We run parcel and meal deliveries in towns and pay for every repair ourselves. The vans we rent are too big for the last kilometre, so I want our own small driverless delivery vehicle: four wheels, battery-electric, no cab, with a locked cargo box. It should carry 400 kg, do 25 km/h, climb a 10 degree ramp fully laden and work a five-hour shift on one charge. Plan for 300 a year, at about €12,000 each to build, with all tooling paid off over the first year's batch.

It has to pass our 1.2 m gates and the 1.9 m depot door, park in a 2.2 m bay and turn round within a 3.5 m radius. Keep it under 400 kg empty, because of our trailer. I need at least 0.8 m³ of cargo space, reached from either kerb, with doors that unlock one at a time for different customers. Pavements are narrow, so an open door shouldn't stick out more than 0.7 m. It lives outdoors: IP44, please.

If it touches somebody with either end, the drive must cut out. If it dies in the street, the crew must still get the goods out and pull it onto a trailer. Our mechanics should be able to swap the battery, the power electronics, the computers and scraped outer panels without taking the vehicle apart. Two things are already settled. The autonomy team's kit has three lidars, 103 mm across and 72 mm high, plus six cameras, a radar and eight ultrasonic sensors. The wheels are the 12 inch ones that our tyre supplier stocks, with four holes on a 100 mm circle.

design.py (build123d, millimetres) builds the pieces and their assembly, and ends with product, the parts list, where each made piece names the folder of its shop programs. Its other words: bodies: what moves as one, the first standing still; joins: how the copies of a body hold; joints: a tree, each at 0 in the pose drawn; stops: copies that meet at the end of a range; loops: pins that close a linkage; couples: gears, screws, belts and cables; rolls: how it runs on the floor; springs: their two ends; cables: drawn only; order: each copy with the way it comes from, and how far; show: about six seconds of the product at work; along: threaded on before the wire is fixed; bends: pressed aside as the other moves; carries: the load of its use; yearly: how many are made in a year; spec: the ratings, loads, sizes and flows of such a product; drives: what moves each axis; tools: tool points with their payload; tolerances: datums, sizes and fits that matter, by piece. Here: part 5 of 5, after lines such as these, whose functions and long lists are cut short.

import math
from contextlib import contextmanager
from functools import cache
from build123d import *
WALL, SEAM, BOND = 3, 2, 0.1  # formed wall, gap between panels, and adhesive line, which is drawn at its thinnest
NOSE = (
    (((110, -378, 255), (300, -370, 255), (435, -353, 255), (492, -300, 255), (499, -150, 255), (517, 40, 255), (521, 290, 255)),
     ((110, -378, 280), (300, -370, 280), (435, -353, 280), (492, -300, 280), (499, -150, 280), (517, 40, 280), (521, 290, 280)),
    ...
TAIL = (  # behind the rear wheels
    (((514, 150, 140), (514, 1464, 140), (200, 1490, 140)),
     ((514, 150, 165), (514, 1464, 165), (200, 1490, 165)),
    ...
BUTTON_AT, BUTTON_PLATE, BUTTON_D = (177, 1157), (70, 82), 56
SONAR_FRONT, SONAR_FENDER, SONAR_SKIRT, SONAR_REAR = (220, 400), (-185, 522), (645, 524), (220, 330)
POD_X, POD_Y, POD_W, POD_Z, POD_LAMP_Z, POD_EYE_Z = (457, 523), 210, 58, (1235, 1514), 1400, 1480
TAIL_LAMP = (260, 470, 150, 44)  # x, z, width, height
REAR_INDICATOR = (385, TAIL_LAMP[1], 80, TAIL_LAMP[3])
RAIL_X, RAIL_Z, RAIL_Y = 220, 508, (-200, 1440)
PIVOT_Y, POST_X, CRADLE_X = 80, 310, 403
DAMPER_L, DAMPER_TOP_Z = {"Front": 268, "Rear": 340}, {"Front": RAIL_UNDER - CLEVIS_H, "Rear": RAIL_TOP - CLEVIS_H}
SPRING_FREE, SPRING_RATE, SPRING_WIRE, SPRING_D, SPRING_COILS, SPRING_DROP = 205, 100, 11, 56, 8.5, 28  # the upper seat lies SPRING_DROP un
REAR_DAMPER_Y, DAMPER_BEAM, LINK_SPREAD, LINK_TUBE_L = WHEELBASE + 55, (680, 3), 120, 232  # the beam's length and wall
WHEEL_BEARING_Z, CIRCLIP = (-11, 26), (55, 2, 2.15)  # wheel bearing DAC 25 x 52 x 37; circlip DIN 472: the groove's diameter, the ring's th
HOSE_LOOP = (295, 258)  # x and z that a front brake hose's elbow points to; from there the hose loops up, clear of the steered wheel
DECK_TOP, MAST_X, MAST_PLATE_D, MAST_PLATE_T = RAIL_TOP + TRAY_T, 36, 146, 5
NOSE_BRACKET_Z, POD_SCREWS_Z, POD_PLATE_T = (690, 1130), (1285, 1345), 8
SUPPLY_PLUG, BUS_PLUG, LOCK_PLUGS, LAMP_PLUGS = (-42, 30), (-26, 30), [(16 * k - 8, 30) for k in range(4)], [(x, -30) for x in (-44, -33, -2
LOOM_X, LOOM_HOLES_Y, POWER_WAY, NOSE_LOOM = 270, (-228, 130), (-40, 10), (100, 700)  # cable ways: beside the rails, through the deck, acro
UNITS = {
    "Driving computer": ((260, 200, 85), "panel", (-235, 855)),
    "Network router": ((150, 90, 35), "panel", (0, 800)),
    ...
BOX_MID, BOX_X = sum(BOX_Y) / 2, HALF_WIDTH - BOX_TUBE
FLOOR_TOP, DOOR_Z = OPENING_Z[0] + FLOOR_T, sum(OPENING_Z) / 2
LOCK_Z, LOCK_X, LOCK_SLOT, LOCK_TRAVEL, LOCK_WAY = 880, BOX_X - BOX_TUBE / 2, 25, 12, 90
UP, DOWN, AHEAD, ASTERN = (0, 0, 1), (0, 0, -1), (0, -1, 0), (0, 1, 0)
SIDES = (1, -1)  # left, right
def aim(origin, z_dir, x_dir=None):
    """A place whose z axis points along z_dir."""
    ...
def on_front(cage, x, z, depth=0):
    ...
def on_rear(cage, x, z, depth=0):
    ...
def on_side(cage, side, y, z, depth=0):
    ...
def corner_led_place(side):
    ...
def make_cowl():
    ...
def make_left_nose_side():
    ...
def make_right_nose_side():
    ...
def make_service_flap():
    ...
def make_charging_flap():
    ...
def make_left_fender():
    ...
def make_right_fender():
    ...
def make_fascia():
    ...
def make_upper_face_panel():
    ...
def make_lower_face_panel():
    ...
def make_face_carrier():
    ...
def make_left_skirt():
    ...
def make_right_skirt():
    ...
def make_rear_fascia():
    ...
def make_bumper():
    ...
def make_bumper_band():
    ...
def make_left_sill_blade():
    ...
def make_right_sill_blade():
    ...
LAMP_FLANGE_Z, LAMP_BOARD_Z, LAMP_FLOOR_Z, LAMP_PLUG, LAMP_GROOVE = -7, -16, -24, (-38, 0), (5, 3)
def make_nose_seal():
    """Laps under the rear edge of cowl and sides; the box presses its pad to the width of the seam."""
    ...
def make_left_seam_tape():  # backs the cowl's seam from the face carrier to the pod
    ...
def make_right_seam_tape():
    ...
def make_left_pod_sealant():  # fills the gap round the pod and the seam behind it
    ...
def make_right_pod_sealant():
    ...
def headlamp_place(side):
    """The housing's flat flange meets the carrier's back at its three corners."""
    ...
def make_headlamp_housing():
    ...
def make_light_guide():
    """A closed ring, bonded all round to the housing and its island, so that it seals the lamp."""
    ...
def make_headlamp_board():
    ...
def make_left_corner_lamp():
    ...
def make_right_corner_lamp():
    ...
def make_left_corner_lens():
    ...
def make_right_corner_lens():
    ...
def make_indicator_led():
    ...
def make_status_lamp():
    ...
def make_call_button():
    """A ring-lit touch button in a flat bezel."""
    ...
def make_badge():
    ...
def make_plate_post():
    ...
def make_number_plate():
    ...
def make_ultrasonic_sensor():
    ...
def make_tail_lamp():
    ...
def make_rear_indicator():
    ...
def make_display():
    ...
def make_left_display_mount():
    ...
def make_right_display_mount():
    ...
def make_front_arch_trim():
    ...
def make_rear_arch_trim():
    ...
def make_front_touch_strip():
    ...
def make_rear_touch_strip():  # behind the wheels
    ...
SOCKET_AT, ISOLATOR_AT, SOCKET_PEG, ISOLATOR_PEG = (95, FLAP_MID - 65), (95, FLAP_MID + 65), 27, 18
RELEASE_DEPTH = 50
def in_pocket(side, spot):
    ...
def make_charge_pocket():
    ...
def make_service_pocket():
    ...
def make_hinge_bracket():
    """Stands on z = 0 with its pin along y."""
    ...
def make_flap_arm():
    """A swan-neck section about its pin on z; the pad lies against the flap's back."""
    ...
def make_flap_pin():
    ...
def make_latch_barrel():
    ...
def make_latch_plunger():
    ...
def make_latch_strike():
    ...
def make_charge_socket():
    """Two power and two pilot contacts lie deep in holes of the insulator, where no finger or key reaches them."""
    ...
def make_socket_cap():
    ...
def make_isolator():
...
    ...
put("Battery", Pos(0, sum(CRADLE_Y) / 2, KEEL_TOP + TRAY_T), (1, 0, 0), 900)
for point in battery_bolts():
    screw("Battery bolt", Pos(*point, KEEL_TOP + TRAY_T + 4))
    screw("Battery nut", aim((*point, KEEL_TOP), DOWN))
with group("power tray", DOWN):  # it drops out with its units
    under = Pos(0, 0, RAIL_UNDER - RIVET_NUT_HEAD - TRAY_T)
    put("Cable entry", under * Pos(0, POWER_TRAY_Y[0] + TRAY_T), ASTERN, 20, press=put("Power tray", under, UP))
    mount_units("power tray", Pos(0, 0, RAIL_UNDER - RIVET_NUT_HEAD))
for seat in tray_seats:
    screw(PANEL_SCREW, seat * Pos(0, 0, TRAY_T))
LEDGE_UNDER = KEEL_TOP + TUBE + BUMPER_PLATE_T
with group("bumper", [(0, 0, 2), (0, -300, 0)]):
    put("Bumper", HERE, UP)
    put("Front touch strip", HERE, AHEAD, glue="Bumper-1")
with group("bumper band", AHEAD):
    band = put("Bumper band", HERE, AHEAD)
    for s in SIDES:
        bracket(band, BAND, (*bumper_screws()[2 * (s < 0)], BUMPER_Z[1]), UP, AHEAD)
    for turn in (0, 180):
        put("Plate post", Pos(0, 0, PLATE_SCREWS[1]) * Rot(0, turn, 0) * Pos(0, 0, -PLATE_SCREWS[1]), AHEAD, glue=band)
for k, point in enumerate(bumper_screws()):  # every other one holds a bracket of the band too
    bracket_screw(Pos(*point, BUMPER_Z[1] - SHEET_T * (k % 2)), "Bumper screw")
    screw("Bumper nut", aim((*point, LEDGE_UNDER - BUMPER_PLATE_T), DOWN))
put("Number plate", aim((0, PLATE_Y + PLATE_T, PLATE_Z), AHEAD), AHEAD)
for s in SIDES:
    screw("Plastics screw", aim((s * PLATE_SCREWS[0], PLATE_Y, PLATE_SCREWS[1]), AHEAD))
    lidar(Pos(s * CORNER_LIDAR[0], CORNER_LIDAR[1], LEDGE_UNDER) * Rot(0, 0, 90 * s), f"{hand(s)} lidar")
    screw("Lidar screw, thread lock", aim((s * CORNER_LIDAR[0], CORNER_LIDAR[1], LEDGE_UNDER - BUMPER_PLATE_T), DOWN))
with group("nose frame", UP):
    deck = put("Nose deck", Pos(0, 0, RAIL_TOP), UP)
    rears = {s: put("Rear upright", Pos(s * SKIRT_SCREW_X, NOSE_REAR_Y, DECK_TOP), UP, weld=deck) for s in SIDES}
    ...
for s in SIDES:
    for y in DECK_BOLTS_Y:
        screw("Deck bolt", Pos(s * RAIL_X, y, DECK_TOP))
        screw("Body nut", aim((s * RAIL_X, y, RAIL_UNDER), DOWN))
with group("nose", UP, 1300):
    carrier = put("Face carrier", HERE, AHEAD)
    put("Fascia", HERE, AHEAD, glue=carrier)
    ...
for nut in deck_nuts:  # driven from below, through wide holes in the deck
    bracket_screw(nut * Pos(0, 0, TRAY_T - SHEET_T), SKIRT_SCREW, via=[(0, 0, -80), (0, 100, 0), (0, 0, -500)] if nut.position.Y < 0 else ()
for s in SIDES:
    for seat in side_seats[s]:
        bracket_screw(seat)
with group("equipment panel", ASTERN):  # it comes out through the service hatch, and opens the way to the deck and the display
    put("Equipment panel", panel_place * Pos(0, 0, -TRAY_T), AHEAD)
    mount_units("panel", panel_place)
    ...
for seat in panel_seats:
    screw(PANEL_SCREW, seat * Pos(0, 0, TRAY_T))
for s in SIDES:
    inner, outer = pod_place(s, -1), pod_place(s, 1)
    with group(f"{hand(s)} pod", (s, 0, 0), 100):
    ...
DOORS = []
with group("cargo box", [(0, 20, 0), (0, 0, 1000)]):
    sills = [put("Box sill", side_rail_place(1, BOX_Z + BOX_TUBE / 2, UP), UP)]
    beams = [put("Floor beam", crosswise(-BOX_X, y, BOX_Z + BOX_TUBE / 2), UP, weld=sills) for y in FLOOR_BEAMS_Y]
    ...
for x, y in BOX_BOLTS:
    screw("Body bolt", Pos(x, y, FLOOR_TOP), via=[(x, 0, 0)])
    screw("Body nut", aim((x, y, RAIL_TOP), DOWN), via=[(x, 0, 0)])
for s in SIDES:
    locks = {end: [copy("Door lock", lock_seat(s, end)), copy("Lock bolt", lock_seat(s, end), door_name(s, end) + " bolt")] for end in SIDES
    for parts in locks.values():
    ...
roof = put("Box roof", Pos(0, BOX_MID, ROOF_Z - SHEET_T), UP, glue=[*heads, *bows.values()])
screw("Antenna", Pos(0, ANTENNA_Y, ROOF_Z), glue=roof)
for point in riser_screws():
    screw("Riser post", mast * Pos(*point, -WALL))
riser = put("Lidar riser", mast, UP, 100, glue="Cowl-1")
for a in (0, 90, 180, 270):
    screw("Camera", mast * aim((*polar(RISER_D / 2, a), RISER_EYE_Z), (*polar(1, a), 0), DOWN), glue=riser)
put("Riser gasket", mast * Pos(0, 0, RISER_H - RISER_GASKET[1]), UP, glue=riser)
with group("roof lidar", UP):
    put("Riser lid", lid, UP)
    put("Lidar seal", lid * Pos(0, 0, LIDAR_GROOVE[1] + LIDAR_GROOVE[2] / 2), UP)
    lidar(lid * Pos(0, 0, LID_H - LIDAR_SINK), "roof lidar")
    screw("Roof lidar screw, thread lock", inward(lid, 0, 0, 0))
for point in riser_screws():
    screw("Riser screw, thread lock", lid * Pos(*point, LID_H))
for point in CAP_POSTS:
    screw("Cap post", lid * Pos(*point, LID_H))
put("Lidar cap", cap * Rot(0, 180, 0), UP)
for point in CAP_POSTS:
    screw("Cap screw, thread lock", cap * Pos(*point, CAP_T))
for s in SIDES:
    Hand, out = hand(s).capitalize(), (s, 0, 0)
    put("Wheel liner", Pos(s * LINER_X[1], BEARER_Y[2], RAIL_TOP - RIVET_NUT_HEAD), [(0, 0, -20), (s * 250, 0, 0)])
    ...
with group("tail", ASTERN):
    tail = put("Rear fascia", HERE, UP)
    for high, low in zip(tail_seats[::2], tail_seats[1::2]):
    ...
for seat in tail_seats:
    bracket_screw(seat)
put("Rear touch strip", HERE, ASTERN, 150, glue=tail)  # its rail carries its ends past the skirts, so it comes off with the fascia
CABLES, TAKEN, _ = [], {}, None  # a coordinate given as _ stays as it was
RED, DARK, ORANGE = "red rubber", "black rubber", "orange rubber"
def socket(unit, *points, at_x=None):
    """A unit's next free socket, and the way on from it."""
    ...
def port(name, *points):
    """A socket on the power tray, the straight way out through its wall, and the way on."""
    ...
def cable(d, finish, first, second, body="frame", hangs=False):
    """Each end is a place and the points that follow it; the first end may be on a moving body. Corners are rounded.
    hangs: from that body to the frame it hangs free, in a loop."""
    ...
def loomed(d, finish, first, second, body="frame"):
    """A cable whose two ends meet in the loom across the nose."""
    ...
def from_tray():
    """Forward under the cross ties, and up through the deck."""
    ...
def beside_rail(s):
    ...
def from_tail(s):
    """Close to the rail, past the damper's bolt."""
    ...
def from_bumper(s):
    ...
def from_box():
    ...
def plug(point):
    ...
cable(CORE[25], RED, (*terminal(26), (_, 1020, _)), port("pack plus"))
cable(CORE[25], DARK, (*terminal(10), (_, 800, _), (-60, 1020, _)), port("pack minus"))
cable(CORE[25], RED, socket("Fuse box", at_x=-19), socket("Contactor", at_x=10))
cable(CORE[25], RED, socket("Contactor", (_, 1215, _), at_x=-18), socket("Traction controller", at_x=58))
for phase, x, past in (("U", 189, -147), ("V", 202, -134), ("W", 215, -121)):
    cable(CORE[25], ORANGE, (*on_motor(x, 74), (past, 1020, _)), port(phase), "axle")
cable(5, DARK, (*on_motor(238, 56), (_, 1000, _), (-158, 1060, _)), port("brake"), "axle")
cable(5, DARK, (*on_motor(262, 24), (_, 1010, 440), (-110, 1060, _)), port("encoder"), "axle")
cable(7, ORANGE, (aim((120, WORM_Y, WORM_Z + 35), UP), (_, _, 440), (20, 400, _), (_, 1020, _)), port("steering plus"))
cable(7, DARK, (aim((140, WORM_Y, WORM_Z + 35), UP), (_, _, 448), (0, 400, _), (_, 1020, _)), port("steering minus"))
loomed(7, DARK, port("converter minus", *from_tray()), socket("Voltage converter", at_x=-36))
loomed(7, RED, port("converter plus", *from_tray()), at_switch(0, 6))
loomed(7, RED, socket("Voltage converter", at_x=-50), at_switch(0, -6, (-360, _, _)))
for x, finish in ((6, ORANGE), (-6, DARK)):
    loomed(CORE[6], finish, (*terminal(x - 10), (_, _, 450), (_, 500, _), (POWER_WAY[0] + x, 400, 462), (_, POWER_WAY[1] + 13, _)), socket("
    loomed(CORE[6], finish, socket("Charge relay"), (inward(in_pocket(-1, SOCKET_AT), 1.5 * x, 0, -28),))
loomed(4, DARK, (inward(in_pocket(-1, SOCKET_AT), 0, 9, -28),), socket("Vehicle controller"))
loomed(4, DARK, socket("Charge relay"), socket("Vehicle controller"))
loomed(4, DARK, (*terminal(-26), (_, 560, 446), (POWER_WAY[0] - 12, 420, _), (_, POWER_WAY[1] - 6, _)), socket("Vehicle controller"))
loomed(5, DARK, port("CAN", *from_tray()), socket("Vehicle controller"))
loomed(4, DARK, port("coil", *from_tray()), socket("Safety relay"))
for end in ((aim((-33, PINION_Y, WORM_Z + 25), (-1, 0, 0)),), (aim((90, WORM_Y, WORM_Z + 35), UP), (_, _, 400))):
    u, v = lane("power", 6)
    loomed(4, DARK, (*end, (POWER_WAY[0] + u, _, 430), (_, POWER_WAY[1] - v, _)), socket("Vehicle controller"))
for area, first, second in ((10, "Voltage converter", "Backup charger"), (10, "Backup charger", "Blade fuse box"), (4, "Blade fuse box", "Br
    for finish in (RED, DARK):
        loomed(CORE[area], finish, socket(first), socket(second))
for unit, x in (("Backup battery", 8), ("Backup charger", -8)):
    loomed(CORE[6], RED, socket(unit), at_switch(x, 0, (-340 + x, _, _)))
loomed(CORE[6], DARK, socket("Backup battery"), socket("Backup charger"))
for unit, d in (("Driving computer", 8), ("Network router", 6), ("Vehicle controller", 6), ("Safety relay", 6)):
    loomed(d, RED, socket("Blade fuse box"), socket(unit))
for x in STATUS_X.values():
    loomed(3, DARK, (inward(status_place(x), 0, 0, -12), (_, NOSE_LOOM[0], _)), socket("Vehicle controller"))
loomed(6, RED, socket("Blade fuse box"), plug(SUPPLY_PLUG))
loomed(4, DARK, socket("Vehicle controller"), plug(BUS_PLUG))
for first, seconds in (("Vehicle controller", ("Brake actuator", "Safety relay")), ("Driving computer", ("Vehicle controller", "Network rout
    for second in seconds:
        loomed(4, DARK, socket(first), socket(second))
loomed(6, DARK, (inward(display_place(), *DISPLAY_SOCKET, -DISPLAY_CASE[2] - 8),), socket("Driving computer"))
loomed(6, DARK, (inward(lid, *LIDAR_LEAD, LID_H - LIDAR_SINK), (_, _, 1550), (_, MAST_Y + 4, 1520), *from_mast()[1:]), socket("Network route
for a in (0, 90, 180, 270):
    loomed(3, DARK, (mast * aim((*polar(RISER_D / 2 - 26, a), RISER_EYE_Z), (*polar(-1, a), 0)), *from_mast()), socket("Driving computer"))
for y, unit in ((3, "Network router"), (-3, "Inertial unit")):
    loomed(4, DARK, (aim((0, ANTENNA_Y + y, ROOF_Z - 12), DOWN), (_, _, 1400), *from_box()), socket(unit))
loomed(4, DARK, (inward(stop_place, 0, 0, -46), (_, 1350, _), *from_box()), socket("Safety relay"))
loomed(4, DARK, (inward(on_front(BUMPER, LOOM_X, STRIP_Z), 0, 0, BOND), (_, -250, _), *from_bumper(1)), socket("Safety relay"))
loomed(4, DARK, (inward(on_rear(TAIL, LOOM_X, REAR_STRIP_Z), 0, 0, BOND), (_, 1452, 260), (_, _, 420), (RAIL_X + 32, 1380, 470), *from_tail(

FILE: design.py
for k, s in enumerate(SIDES):
    lamps, ahead = iter(LAMP_PLUGS[1 - k::2]), (_, 1380, _)
    loomed(6, DARK, (aim((*lidar_holes(LIDAR_LEAD)[k], LEDGE_UNDER), DOWN), (_, _, 155), (s * LOOM_X, _, _), (_, -245, _), *from_bumper(s)), socket("Network router"))
    loomed(4, DARK, (inward(headlamp_place(s), *LAMP_PLUG, LAMP_BOARD_Z), (_, -220, _), (s * 220, -190, _)), plug(next(lamps)))
    loomed(3, DARK, (inward(corner_led_place(s), 0, 0, -12), (s * 380, -180, _)), plug(next(lamps)))
    for z, back, off, end in ((POD_LAMP_Z, 14, 3, plug(next(lamps))), (POD_EYE_Z, 26, -3, socket("Driving computer"))):
        loomed(3, DARK, (aim((s * (POD_X[1] - back), POD_Y, z), (-s, 0, 0)), (s * (482 + off), POD_Y + off, _), (_, _, sum(POD_SCREWS_Z) / 2), (s * 410, _, _), (s * 385, NOSE_LOOM[0], 1280)), end)
    loomed(4, DARK, (inward(on_rear(TAIL, s * TAIL_LAMP[0], TAIL_LAMP[1]), 0, 0, -16), ahead, *from_tail(s)), plug(next(lamps)))
    cable(3, DARK, (inward(on_rear(TAIL, s * REAR_INDICATOR[0], REAR_INDICATOR[1]), 0, 0, -16),), (inward(on_rear(TAIL, s * TAIL_LAMP[0], TAIL_LAMP[1]), 0, -6, -16),))
    for place, *points in ((on_front(NOSE, s * SONAR_FRONT[0], SONAR_FRONT[1]), (_, -280, _), *from_bumper(s)), (on_side(NOSE, s, *SONAR_FENDER), (s * 400, -200, 480), *from_bumper(s)),
                           (on_side(TAIL, s, *SONAR_SKIRT), (s * 440, _, _), *beside_rail(s)), (on_rear(TAIL, s * SONAR_REAR[0], SONAR_REAR[1]), ahead, (s * (RAIL_X + 32), _, 420), *from_tail(s))):
        loomed(3, DARK, (inward(place, 0, 0, BOND - 18), *points), socket("Vehicle controller"))
    for end, outlet in zip(SIDES, LOCK_PLUGS[2 * (1 - k):]):
        release = (inward(in_pocket(1, ISOLATOR_AT), 4 * s, 4 * end, -RELEASE_DEPTH), (300, _, _), (200, _, 1280 + 4 * end))
        for off in (-2.2, 2.2):  # the latch's lead, and its Bowden cable
            top = aim((s * LOCK_X + off, BOX_MID + end * 60, LOCK_Z + 20), UP)
            through_post = ((_, _, LOCK_Z + LOCK_WAY), (_, BOX_MID - 36, _)) if end > 0 else ()
            run = (top, *through_post, (_, _, BOX_CABLE_WAY[1]), (_, 760 + 10 * end, _), *from_box())
            if off < 0:
                loomed(4, DARK, run, plug(outlet))
            else:
                cable(4, "grey rubber", run, release)
    for rear in (False, True):  # hydraulic lines: one circuit for each axle, in hose where the wheel moves
        union = (hub_place(s, rear) * Pos(96, 0, -10)).position + Vector(0, 0, 38)
        hose = ((s * 350, _, _), (_, 900, 330), (_, 960, 440), *beside_rail(s)) if rear else ((s * HOSE_LOOP[0], _, HOSE_LOOP[1]), *from_bumper(s)[:2])
        outlet = Pos(*UNITS["Brake actuator"][2], DECK_TOP) * aim((45 + 8 * s, -135, 40 + 16 * rear), AHEAD)
        level = 640 + 50 * rear
        cable(6, DARK, (aim(union, UP), *hose, (_, _, level), (s * 220, _, _)), (outlet, (_, -205, _), (_, _, level)), "axle" if rear else f"{hand(s)} knuckle", hangs=not rear)
for s in SIDES:
    loomed(3, DARK, (inward(on_side(NOSE, s, *BUTTON_AT), 0, 0, BOND - 18), (s * 365, _, _), (_, NOSE_LOOM[0] + 30, _)), socket("Vehicle controller"))
for s in SIDES:  # the travel sensors' leads leave the rear dampers at their upper spring seats
    seat_edge = aim((s * POST_X, REAR_DAMPER_Y - PERCH_R, DAMPER_TOP_Z["Rear"] - SPRING_DROP + 2), AHEAD)
    loomed(3, DARK, (seat_edge, (_, 1000, _), *beside_rail(s)), socket("Vehicle controller"), f"{hand(s)} rear damper rod")
loomed(4, DARK, port("steering coil", *from_tray()), socket("Safety relay"))


def copies(piece, part):
    return [place * part for place in PLACES[piece]]

if __name__ == "__main__":
    assembly = Compound(children=[
        *copies("Cradle tie", make_cradle_tie()),  # Cradle tie
        *copies("Keel rail", make_keel_rail()),  # Keel rail
        *copies("Outrigger", make_outrigger()),  # Outrigger
        *copies("Cradle side", make_cradle_side()),  # Cradle side
        *copies("Rack plate", make_rack_plate()),  # Rack plate
        *copies("Battery tray", make_battery_tray()),  # Battery tray
        *copies("Front beam", make_front_beam()),  # Front beam
        *copies("Bumper plate", make_bumper_plate()),  # Bumper plate
        *copies("Short post", make_short_post()),  # Short post
        *copies("Long post", make_long_post()),  # Long post
        *copies("Clevis", make_clevis()),  # Clevis
        *copies("Rail tie", make_rail_tie()),  # Rail tie
        *copies("Main rail", make_main_rail()),  # Main rail
        *copies("Damper beam", make_damper_beam()),  # Damper beam
        *copies("Bearer", make_bearer()),  # Bearer
        *copies("Axle bearer", make_axle_bearer()),  # Axle bearer
        *copies("Tail bearer", make_tail_bearer()),  # Tail bearer
        *copies("Bearer sleeve", make_bearer_sleeve()),  # Bearer sleeve
        *copies("Rail sleeve", make_rail_sleeve()),  # Rail sleeve
        *copies("Hanger brace", make_hanger_brace()),  # Hanger brace
        *copies("Rear beam", make_rear_beam()),  # Rear beam
        *copies("Tail brace", make_tail_brace()),  # Tail brace
        *copies("Tow eye", make_tow_eye()),  # Tow eye
        *copies("Rivet nut", make_rivet_nut()),  # Rivet nut
        *copies("Tube plug", make_tube_plug()),  # Tube plug
        *copies("Steering housing", make_steering_housing()),  # Steering housing
        *copies("Steering rack", make_steering_rack()),  # Steering rack
        *copies("Steering pinion", make_steering_pinion()),  # Steering pinion
        *copies("Steering angle sensor", make_steering_angle_sensor()),  # Steering angle sensor
        *copies("Steering stator", make_steering_stator()),  # Steering stator
        *copies("Steering rotor", make_steering_rotor()),  # Steering rotor
        *copies("Rack bellows", make_rack_bellows()),  # Rack bellows
        *copies("Tie rod", make_tie_rod()),  # Tie rod
        *copies("Tie rod stud", make_tie_rod_stud()),  # Tie rod stud
        *copies("Rack bolt, thread lock", fastener(STANDARD["Rack bolt, thread lock"])),  # Rack bolt, thread lock
        *copies("Lower wishbone plate", make_lower_wishbone_plate()),  # Lower wishbone plate
        *copies("Wishbone eye", make_wishbone_eye()),  # Wishbone eye
        *copies("Wishbone bush", make_wishbone_bush()),  # Wishbone bush
        *copies("Bush sleeve", make_bush_sleeve()),  # Bush sleeve
        *copies("Ball joint", make_ball_joint()),  # Ball joint
        *copies("Ball stud", make_ball_stud()),  # Ball stud
        *copies("Rod end", make_rod_end()),  # Rod end
        *copies("Rod end ball", make_rod_end_ball()),  # Rod end ball
        *copies("Jam nut", fastener(STANDARD["Jam nut"])),  # Jam nut
        *copies("Knuckle", make_knuckle()),  # Knuckle
        *copies("Taper boss", make_taper_boss()),  # Taper boss
        *copies("Spindle", make_spindle()),  # Spindle
        *copies("Steering arm", make_steering_arm()),  # Steering arm
        *copies("Calliper bracket", make_calliper_bracket()),  # Calliper bracket
        *copies("Pivot nut", fastener(STANDARD["Pivot nut"])),  # Pivot nut
        *copies("Upper wishbone plate", make_upper_wishbone_plate()),  # Upper wishbone plate
        *copies("Front damper", make_front_damper()),  # Front damper
        *copies("Front damper rod", make_front_damper_rod()),  # Front damper rod
        *copies("Front spring", make_front_spring()),  # Front spring
        *copies("Front damper ball", make_front_damper_ball()),  # Front damper ball
        *copies("Pivot bolt", fastener(STANDARD["Pivot bolt"])),  # Pivot bolt
        *copies("Axle housing", make_axle_housing()),  # Axle housing
        *copies("Differential", make_differential()),  # Differential
        *copies("Countershaft", make_countershaft()),  # Countershaft
        *copies("Traction rotor", make_traction_rotor()),  # Traction rotor
        *copies("Traction stator", make_traction_stator()),  # Traction stator
        *copies("Parking brake", make_parking_brake()),  # Parking brake
        *copies("Motor encoder", make_motor_encoder()),  # Motor encoder
        *copies("Half shaft", make_half_shaft()),  # Half shaft
        *copies("Axle bearing", make_axle_bearing()),  # Axle bearing
        *copies("Rear damper", make_rear_damper()),  # Rear damper
        *copies("Rear damper rod", make_rear_damper_rod()),  # Rear damper rod
        *copies("Rear spring", make_rear_spring()),  # Rear spring
        *copies("Rear damper ball", make_rear_damper_ball()),  # Rear damper ball
        *copies("Trailing link", make_trailing_link()),  # Trailing link
        *copies("Lateral rod", make_lateral_rod()),  # Lateral rod
        *copies("Front hub", make_front_hub()),  # Front hub
        *copies("Bearing outer ring", make_bearing_outer_ring()),  # Bearing outer ring
        *copies("Bearing inner ring", make_bearing_inner_ring()),  # Bearing inner ring
        *copies("Hub circlip", make_hub_circlip()),  # Hub circlip
        *copies("Brake disc", make_brake_disc()),  # Brake disc
        *copies("Wheel stud, thread lock", fastener(STANDARD["Wheel stud, thread lock"])),  # Wheel stud, thread lock
        *copies("Hub nut", make_hub_nut()),  # Hub nut
        *copies("Calliper", make_calliper()),  # Calliper
        *copies("Calliper bolt, thread lock", fastener(STANDARD["Calliper bolt, thread lock"])),  # Calliper bolt, thread lock
        *copies("Wheel rim", make_wheel_rim()),  # Wheel rim
        *copies("Tyre", make_tyre()),  # Tyre
        *copies("Wheel nut", make_wheel_nut()),  # Wheel nut
        *copies("Wheel cover", make_wheel_cover()),  # Wheel cover
        *copies("Hub key", make_hub_key()),  # Hub key
        *copies("Rear hub", make_rear_hub()),  # Rear hub
        *copies("Battery", make_battery()),  # Battery
        *copies("Battery bolt", fastener(STANDARD["Battery bolt"])),  # Battery bolt
        *copies("Battery nut", fastener(STANDARD["Battery nut"])),  # Battery nut
        *copies("Power tray", make_power_tray()),  # Power tray
        *copies("Cable entry", make_cable_entry()),  # Cable entry
        *copies("Traction controller", make_traction_controller()),  # Traction controller
        *copies("Unit screw", fastener(STANDARD["Unit screw"])),  # Unit screw
        *copies("Lock nut", fastener(STANDARD["Lock nut"])),  # Lock nut
        *copies("Contactor", make_contactor()),  # Contactor
        *copies("Fuse box", make_fuse_box()),  # Fuse box
        *copies("Panel screw, thread lock", fastener(STANDARD["Panel screw, thread lock"])),  # Panel screw, thread lock
        *copies("Bumper", make_bumper()),  # Bumper
        *copies("Front touch strip", make_front_touch_strip()),  # Front touch strip
        *copies("Bumper band", make_bumper_band()),  # Bumper band
        *copies("Panel bracket", make_panel_bracket()),  # Panel bracket
        *copies("Plate post", make_plate_post()),  # Plate post
        *copies("Panel washer", make_panel_washer()),  # Panel washer
        *copies("Bumper screw", fastener(STANDARD["Bumper screw"])),  # Bumper screw
        *copies("Bumper nut", fastener(STANDARD["Bumper nut"])),  # Bumper nut
        *copies("Number plate", make_number_plate()),  # Number plate
        *copies("Plastics screw", fastener(STANDARD["Plastics screw"])),  # Plastics screw
        *copies("Lidar base", make_lidar_base()),  # Lidar base
        *copies("Lidar window", make_lidar_window()),  # Lidar window
        *copies("Lidar rotor", make_lidar_rotor()),  # Lidar rotor
        *copies("Lidar screw, thread lock", fastener(STANDARD["Lidar screw, thread lock"])),  # Lidar screw, thread lock
        *copies("Nose deck", make_nose_deck()),  # Nose deck
        *copies("Rear upright", make_rear_upright()),  # Rear upright
        *copies("Front upright", make_front_upright()),  # Front upright
        *copies("Panel upright", make_panel_upright()),  # Panel upright
        *copies("Nose beam", make_nose_beam()),  # Nose beam
        *copies("Nose rail", make_nose_rail()),  # Nose rail
        *copies("Mast beam", make_mast_beam()),  # Mast beam
        *copies("Mast", make_mast()),  # Mast
        *copies("Mast plate", make_mast_plate()),  # Mast plate
        *copies("Pod plate", make_pod_plate()),  # Pod plate
        *copies("Wheel liner", make_wheel_liner()),  # Wheel liner
        *copies("Deck grommet", make_deck_grommet()),  # Deck grommet
        *copies("Brake actuator", make_brake_actuator()),  # Brake actuator
        *copies("Voltage converter", make_voltage_converter()),  # Voltage converter
        *copies("Backup battery", make_backup_battery()),  # Backup battery
        *copies("Blade fuse box", make_blade_fuse_box()),  # Blade fuse box
        *copies("Inertial unit", make_inertial_unit()),  # Inertial unit
        *copies("Speaker", make_speaker()),  # Speaker
        *copies("Radar", make_radar()),  # Radar
        *copies("Backup charger", make_backup_charger()),  # Backup charger
        *copies("Charge relay", make_charge_relay()),  # Charge relay
        *copies("Deck bolt", fastener(STANDARD["Deck bolt"])),  # Deck bolt
        *copies("Body nut", fastener(STANDARD["Body nut"])),  # Body nut
        *copies("Face carrier", make_face_carrier()),  # Face carrier
        *copies("Fascia", make_fascia()),  # Fascia
        *copies("Left fender", make_left_fender()),  # Left fender
        *copies("Left corner lamp", make_left_corner_lamp()),  # Left corner lamp
        *copies("Left nose side", make_left_nose_side()),  # Left nose side
        *copies("Left corner lens", make_left_corner_lens()),  # Left corner lens
        *copies("Indicator LED", make_indicator_led()),  # Indicator LED
        *copies("Face bracket", make_face_bracket()),  # Face bracket
        *copies("Fender bracket", make_fender_bracket()),  # Fender bracket
        *copies("Right fender", make_right_fender()),  # Right fender
        *copies("Right corner lamp", make_right_corner_lamp()),  # Right corner lamp
        *copies("Right nose side", make_right_nose_side()),  # Right nose side
        *copies("Right corner lens", make_right_corner_lens()),  # Right corner lens
        *copies("Cowl", make_cowl()),  # Cowl
        *copies("Left seam tape", make_left_seam_tape()),  # Left seam tape
        *copies("Right seam tape", make_right_seam_tape()),  # Right seam tape
        *copies("Call button", make_call_button()),  # Call button
        *copies("Upper face panel", make_upper_face_panel()),  # Upper face panel
        *copies("Lower face panel", make_lower_face_panel()),  # Lower face panel
        *copies("Green status lamp", make_status_lamp()),  # Green status lamp
        *copies("Yellow status lamp", make_status_lamp()),  # Yellow status lamp
        *copies("Blue status lamp", make_status_lamp()),  # Blue status lamp
        *copies("Headlamp housing", make_headlamp_housing()),  # Headlamp housing
        *copies("Headlamp board", make_headlamp_board()),  # Headlamp board
        *copies("Lamp screw", fastener(STANDARD["Lamp screw"])),  # Lamp screw
        *copies("Light guide", make_light_guide()),  # Light guide
        *copies("Left display mount", make_left_display_mount()),  # Left display mount
        *copies("Right display mount", make_right_display_mount()),  # Right display mount
        *copies("Display", make_display()),  # Display
        *copies("Charge pocket", make_charge_pocket()),  # Charge pocket
        *copies("Charge socket", make_charge_socket()),  # Charge socket
        *copies("Charge socket nut", make_charge_socket_nut()),  # Charge socket nut
        *copies("Isolator", make_isolator()),  # Isolator
        *copies("Isolator nut", make_isolator_nut()),  # Isolator nut
        *copies("Socket cap", make_socket_cap()),  # Socket cap
        *copies("Service pocket", make_service_pocket()),  # Service pocket
        *copies("Release lock", make_release_lock()),  # Release lock
        *copies("Release lock nut", make_release_lock_nut()),  # Release lock nut
        *copies("Latch barrel", make_latch_barrel()),  # Latch barrel
        *copies("Latch plunger", make_latch_plunger()),  # Latch plunger
        *copies("Hinge bracket", make_hinge_bracket()),  # Hinge bracket
        *copies("Flap arm", make_flap_arm()),  # Flap arm
        *copies("Flap pin", make_flap_pin()),  # Flap pin
        *copies("Long rivet", fastener(STANDARD["Long rivet"])),  # Long rivet
        *copies("Charging flap", make_charging_flap()),  # Charging flap
        *copies("Service flap", make_service_flap()),  # Service flap
        *copies("Latch strike", make_latch_strike()),  # Latch strike
        *copies("Badge", make_badge()),  # Badge
        *copies("Nose seal", make_nose_seal()),  # Nose seal
        *copies("Equipment panel", make_equipment_panel()),  # Equipment panel
        *copies("Driving computer", make_driving_computer()),  # Driving computer
        *copies("Network router", make_network_router()),  # Network router
        *copies("Vehicle controller", make_vehicle_controller()),  # Vehicle controller
        *copies("Safety relay", make_safety_relay()),  # Safety relay
        *copies("Board standoff", make_board_standoff()),  # Board standoff
        *copies("Lock board", make_lock_board()),  # Lock board
        *copies("Board screw, thread lock", fastener(STANDARD["Board screw, thread lock"])),  # Board screw, thread lock
        *copies("Inner pod shell", make_inner_pod_shell()),  # Inner pod shell
        *copies("Outer pod shell", make_outer_pod_shell()),  # Outer pod shell
        *copies("Marker lamp", make_marker_lamp()),  # Marker lamp
        *copies("Camera", make_camera()),  # Camera
        *copies("Pod screw", fastener(STANDARD["Pod screw"])),  # Pod screw
        *copies("Left pod sealant", make_left_pod_sealant()),  # Left pod sealant
        *copies("Right pod sealant", make_right_pod_sealant()),  # Right pod sealant
        *copies("Box sill", make_box_sill()),  # Box sill
        *copies("Floor beam", make_floor_beam()),  # Floor beam
        *copies("Beam sleeve", make_beam_sleeve()),  # Beam sleeve
        *copies("Box corner post", make_box_corner_post()),  # Box corner post
        *copies("Box head rail", make_box_head_rail()),  # Box head rail
        *copies("Roof bow", make_roof_bow()),  # Roof bow
        *copies("Box floor", make_box_floor()),  # Box floor
        *copies("Lock post", make_lock_post()),  # Lock post
        *copies("Divider", make_divider()),  # Divider
        *copies("Shelf", make_shelf()),  # Shelf
        *copies("Spine panel", make_spine_panel()),  # Spine panel
        *copies("Bulkhead", make_bulkhead()),  # Bulkhead
        *copies("Rear wall", make_rear_wall()),  # Rear wall
        *copies("Wall grommet", make_wall_grommet()),  # Wall grommet
        *copies("Post grommet", make_post_grommet()),  # Post grommet
        *copies("Shelf rivet", fastener(STANDARD["Shelf rivet"])),  # Shelf rivet
        *copies("Blanking plug", make_blanking_plug()),  # Blanking plug
        *copies("Hatch gasket", make_hatch_gasket()),  # Hatch gasket
        *copies("Service hatch", make_service_hatch()),  # Service hatch
        *copies("Emergency stop button", make_emergency_stop_button()),  # Emergency stop button
        *copies("Stop button nut", make_stop_button_nut()),  # Stop button nut
        *copies("Body bolt", fastener(STANDARD["Body bolt"])),  # Body bolt
        *copies("Door lock", make_door_lock()),  # Door lock
        *copies("Lock bolt", make_lock_bolt()),  # Lock bolt
        *copies("Lock screw", fastener(STANDARD["Lock screw"])),  # Lock screw
        *copies("Door seal", make_door_seal()),  # Door seal
        *copies("Cargo door", make_cargo_door()),  # Cargo door
        *copies("Door stiffener", make_door_stiffener()),  # Door stiffener
        *copies("Door pull", make_door_pull()),  # Door pull
        *copies("Door striker", make_door_striker()),  # Door striker
        *copies("Pivot block", make_pivot_block()),  # Pivot block
        *copies("Pivot pin", make_pivot_pin()),  # Pivot pin
        *copies("Height screw", make_height_screw()),  # Height screw
        *copies("Door rib", make_door_rib()),  # Door rib
        *copies("Stay channel", make_stay_channel()),  # Stay channel
        *copies("Stay slide", make_stay_slide()),  # Stay slide
        *copies("Stay bush", make_stay_bush()),  # Stay bush
        *copies("Stay foot", make_stay_foot()),  # Stay foot
        *copies("Pivot screw, thread lock", fastener(STANDARD["Pivot screw, thread lock"])),  # Pivot screw, thread lock
        *copies("Box roof", make_box_roof()),  # Box roof
        *copies("Antenna", make_antenna()),  # Antenna
        *copies("Riser post", make_riser_post()),  # Riser post
        *copies("Lidar riser", make_lidar_riser()),  # Lidar riser
        *copies("Riser gasket", make_riser_gasket()),  # Riser gasket
        *copies("Riser lid", make_riser_lid()),  # Riser lid
        *copies("Lidar seal", make_lidar_seal()),  # Lidar seal
        *copies("Roof lidar screw, thread lock", fastener(STANDARD["Roof lidar screw, thread lock"])),  # Roof lidar screw, thread lock
        *copies("Riser screw, thread lock", fastener(STANDARD["Riser screw, thread lock"])),  # Riser screw, thread lock
        *copies("Cap post", make_cap_post()),  # Cap post
        *copies("Lidar cap", make_lidar_cap()),  # Lidar cap
        *copies("Cap screw, thread lock", fastener(STANDARD["Cap screw, thread lock"])),  # Cap screw, thread lock
        *copies("Left skirt", make_left_skirt()),  # Left skirt
        *copies("Ultrasonic sensor", make_ultrasonic_sensor()),  # Ultrasonic sensor
        *copies("Cover stop", make_cover_stop()),  # Cover stop
        *copies("Skirt screw, thread lock", fastener(STANDARD["Skirt screw, thread lock"])),  # Skirt screw, thread lock
        *copies("Left side cover", make_left_side_cover()),  # Left side cover
        *copies("Left sill blade", make_left_sill_blade()),  # Left sill blade
        *copies("Rear arch trim", make_rear_arch_trim()),  # Rear arch trim
        *copies("Front arch trim", make_front_arch_trim()),  # Front arch trim
        *copies("Right skirt", make_right_skirt()),  # Right skirt
        *copies("Right side cover", make_right_side_cover()),  # Right side cover
        *copies("Right sill blade", make_right_sill_blade()),  # Right sill blade
        *copies("Rear fascia", make_rear_fascia()),  # Rear fascia
        *copies("Tail lamp", make_tail_lamp()),  # Tail lamp
        *copies("Rear indicator", make_rear_indicator()),  # Rear indicator
        *copies("Rear touch strip", make_rear_touch_strip()),  # Rear touch strip
    ])


def doors_to(s, bolt, angle):
    return {key: value for name, _, side in DOORS if side == s for key, value in ((name + " lock", bolt), (name, angle))}

product = {
    "name": "Autonomous delivery vehicle",
    "yearly": 300,
    "pieces": PIECES,
    "bodies": BODIES,
    "joins": JOINS,
    "joints": JOINTS,
    "stops": STOPS,
    "loops": LOOPS,
    "couples": COUPLES,
    "springs": SPRINGS,
    "bends": [[f"Door seal-{1 + (side < 0)}", leaf] for _, leaf, side in DOORS],
    "drives": DRIVES,
    "rolls": {"along": [0, -1, 0], "wheels": WHEELS, "driven_by": "left rear wheel"},
    "tools": [{"on": "Box floor-1", "at": at(0, BOX_MID, FLOOR_TOP), "payload_kg": 400}],
    "carries": [{"on": ["Box floor-1"], "newtons": 3900}],
    "cables": CABLES,
    "order": STEPS[0],
    "show": [{"move": {"differential": 240, "left lidar": 720, "right lidar": 720, "roof lidar": 720}, "seconds": 1.5},
             {"move": {"steering": 45}, "seconds": 0.6},
             {"move": {"steering": -45}, "seconds": 0.8},
             {"move": {"steering": 0}, "seconds": 0.4},
             {"move": doors_to(-1, LOCK_TRAVEL, 0), "seconds": 0.3},
             {"move": doors_to(-1, LOCK_TRAVEL, 100), "seconds": 1.2},
             {"move": doors_to(-1, LOCK_TRAVEL, 0), "seconds": 1},
             {"move": doors_to(-1, 0, 0), "seconds": 0.2}],
    "tolerances": {"Front hub": {"features": [{"at": [BORE_R, 0, sum(WHEEL_BEARING_Z) / 2], "size": "JS6"}]},
                   "Spindle": {"features": [{"at": [SEAT_R - 0.01, 0, 0], "size": "js6"}]}},
    "spec": {"grams": 350000, "size": [1068, 1911, 1678], "volts": 51.2, "watts": 900, "run_hours": 5, "ip": 44, "use": "vehicle, outdoor",
             "mates": [["Front hub-1", "PCD 100"], ["Rear hub-1", "PCD 100"]]},
}
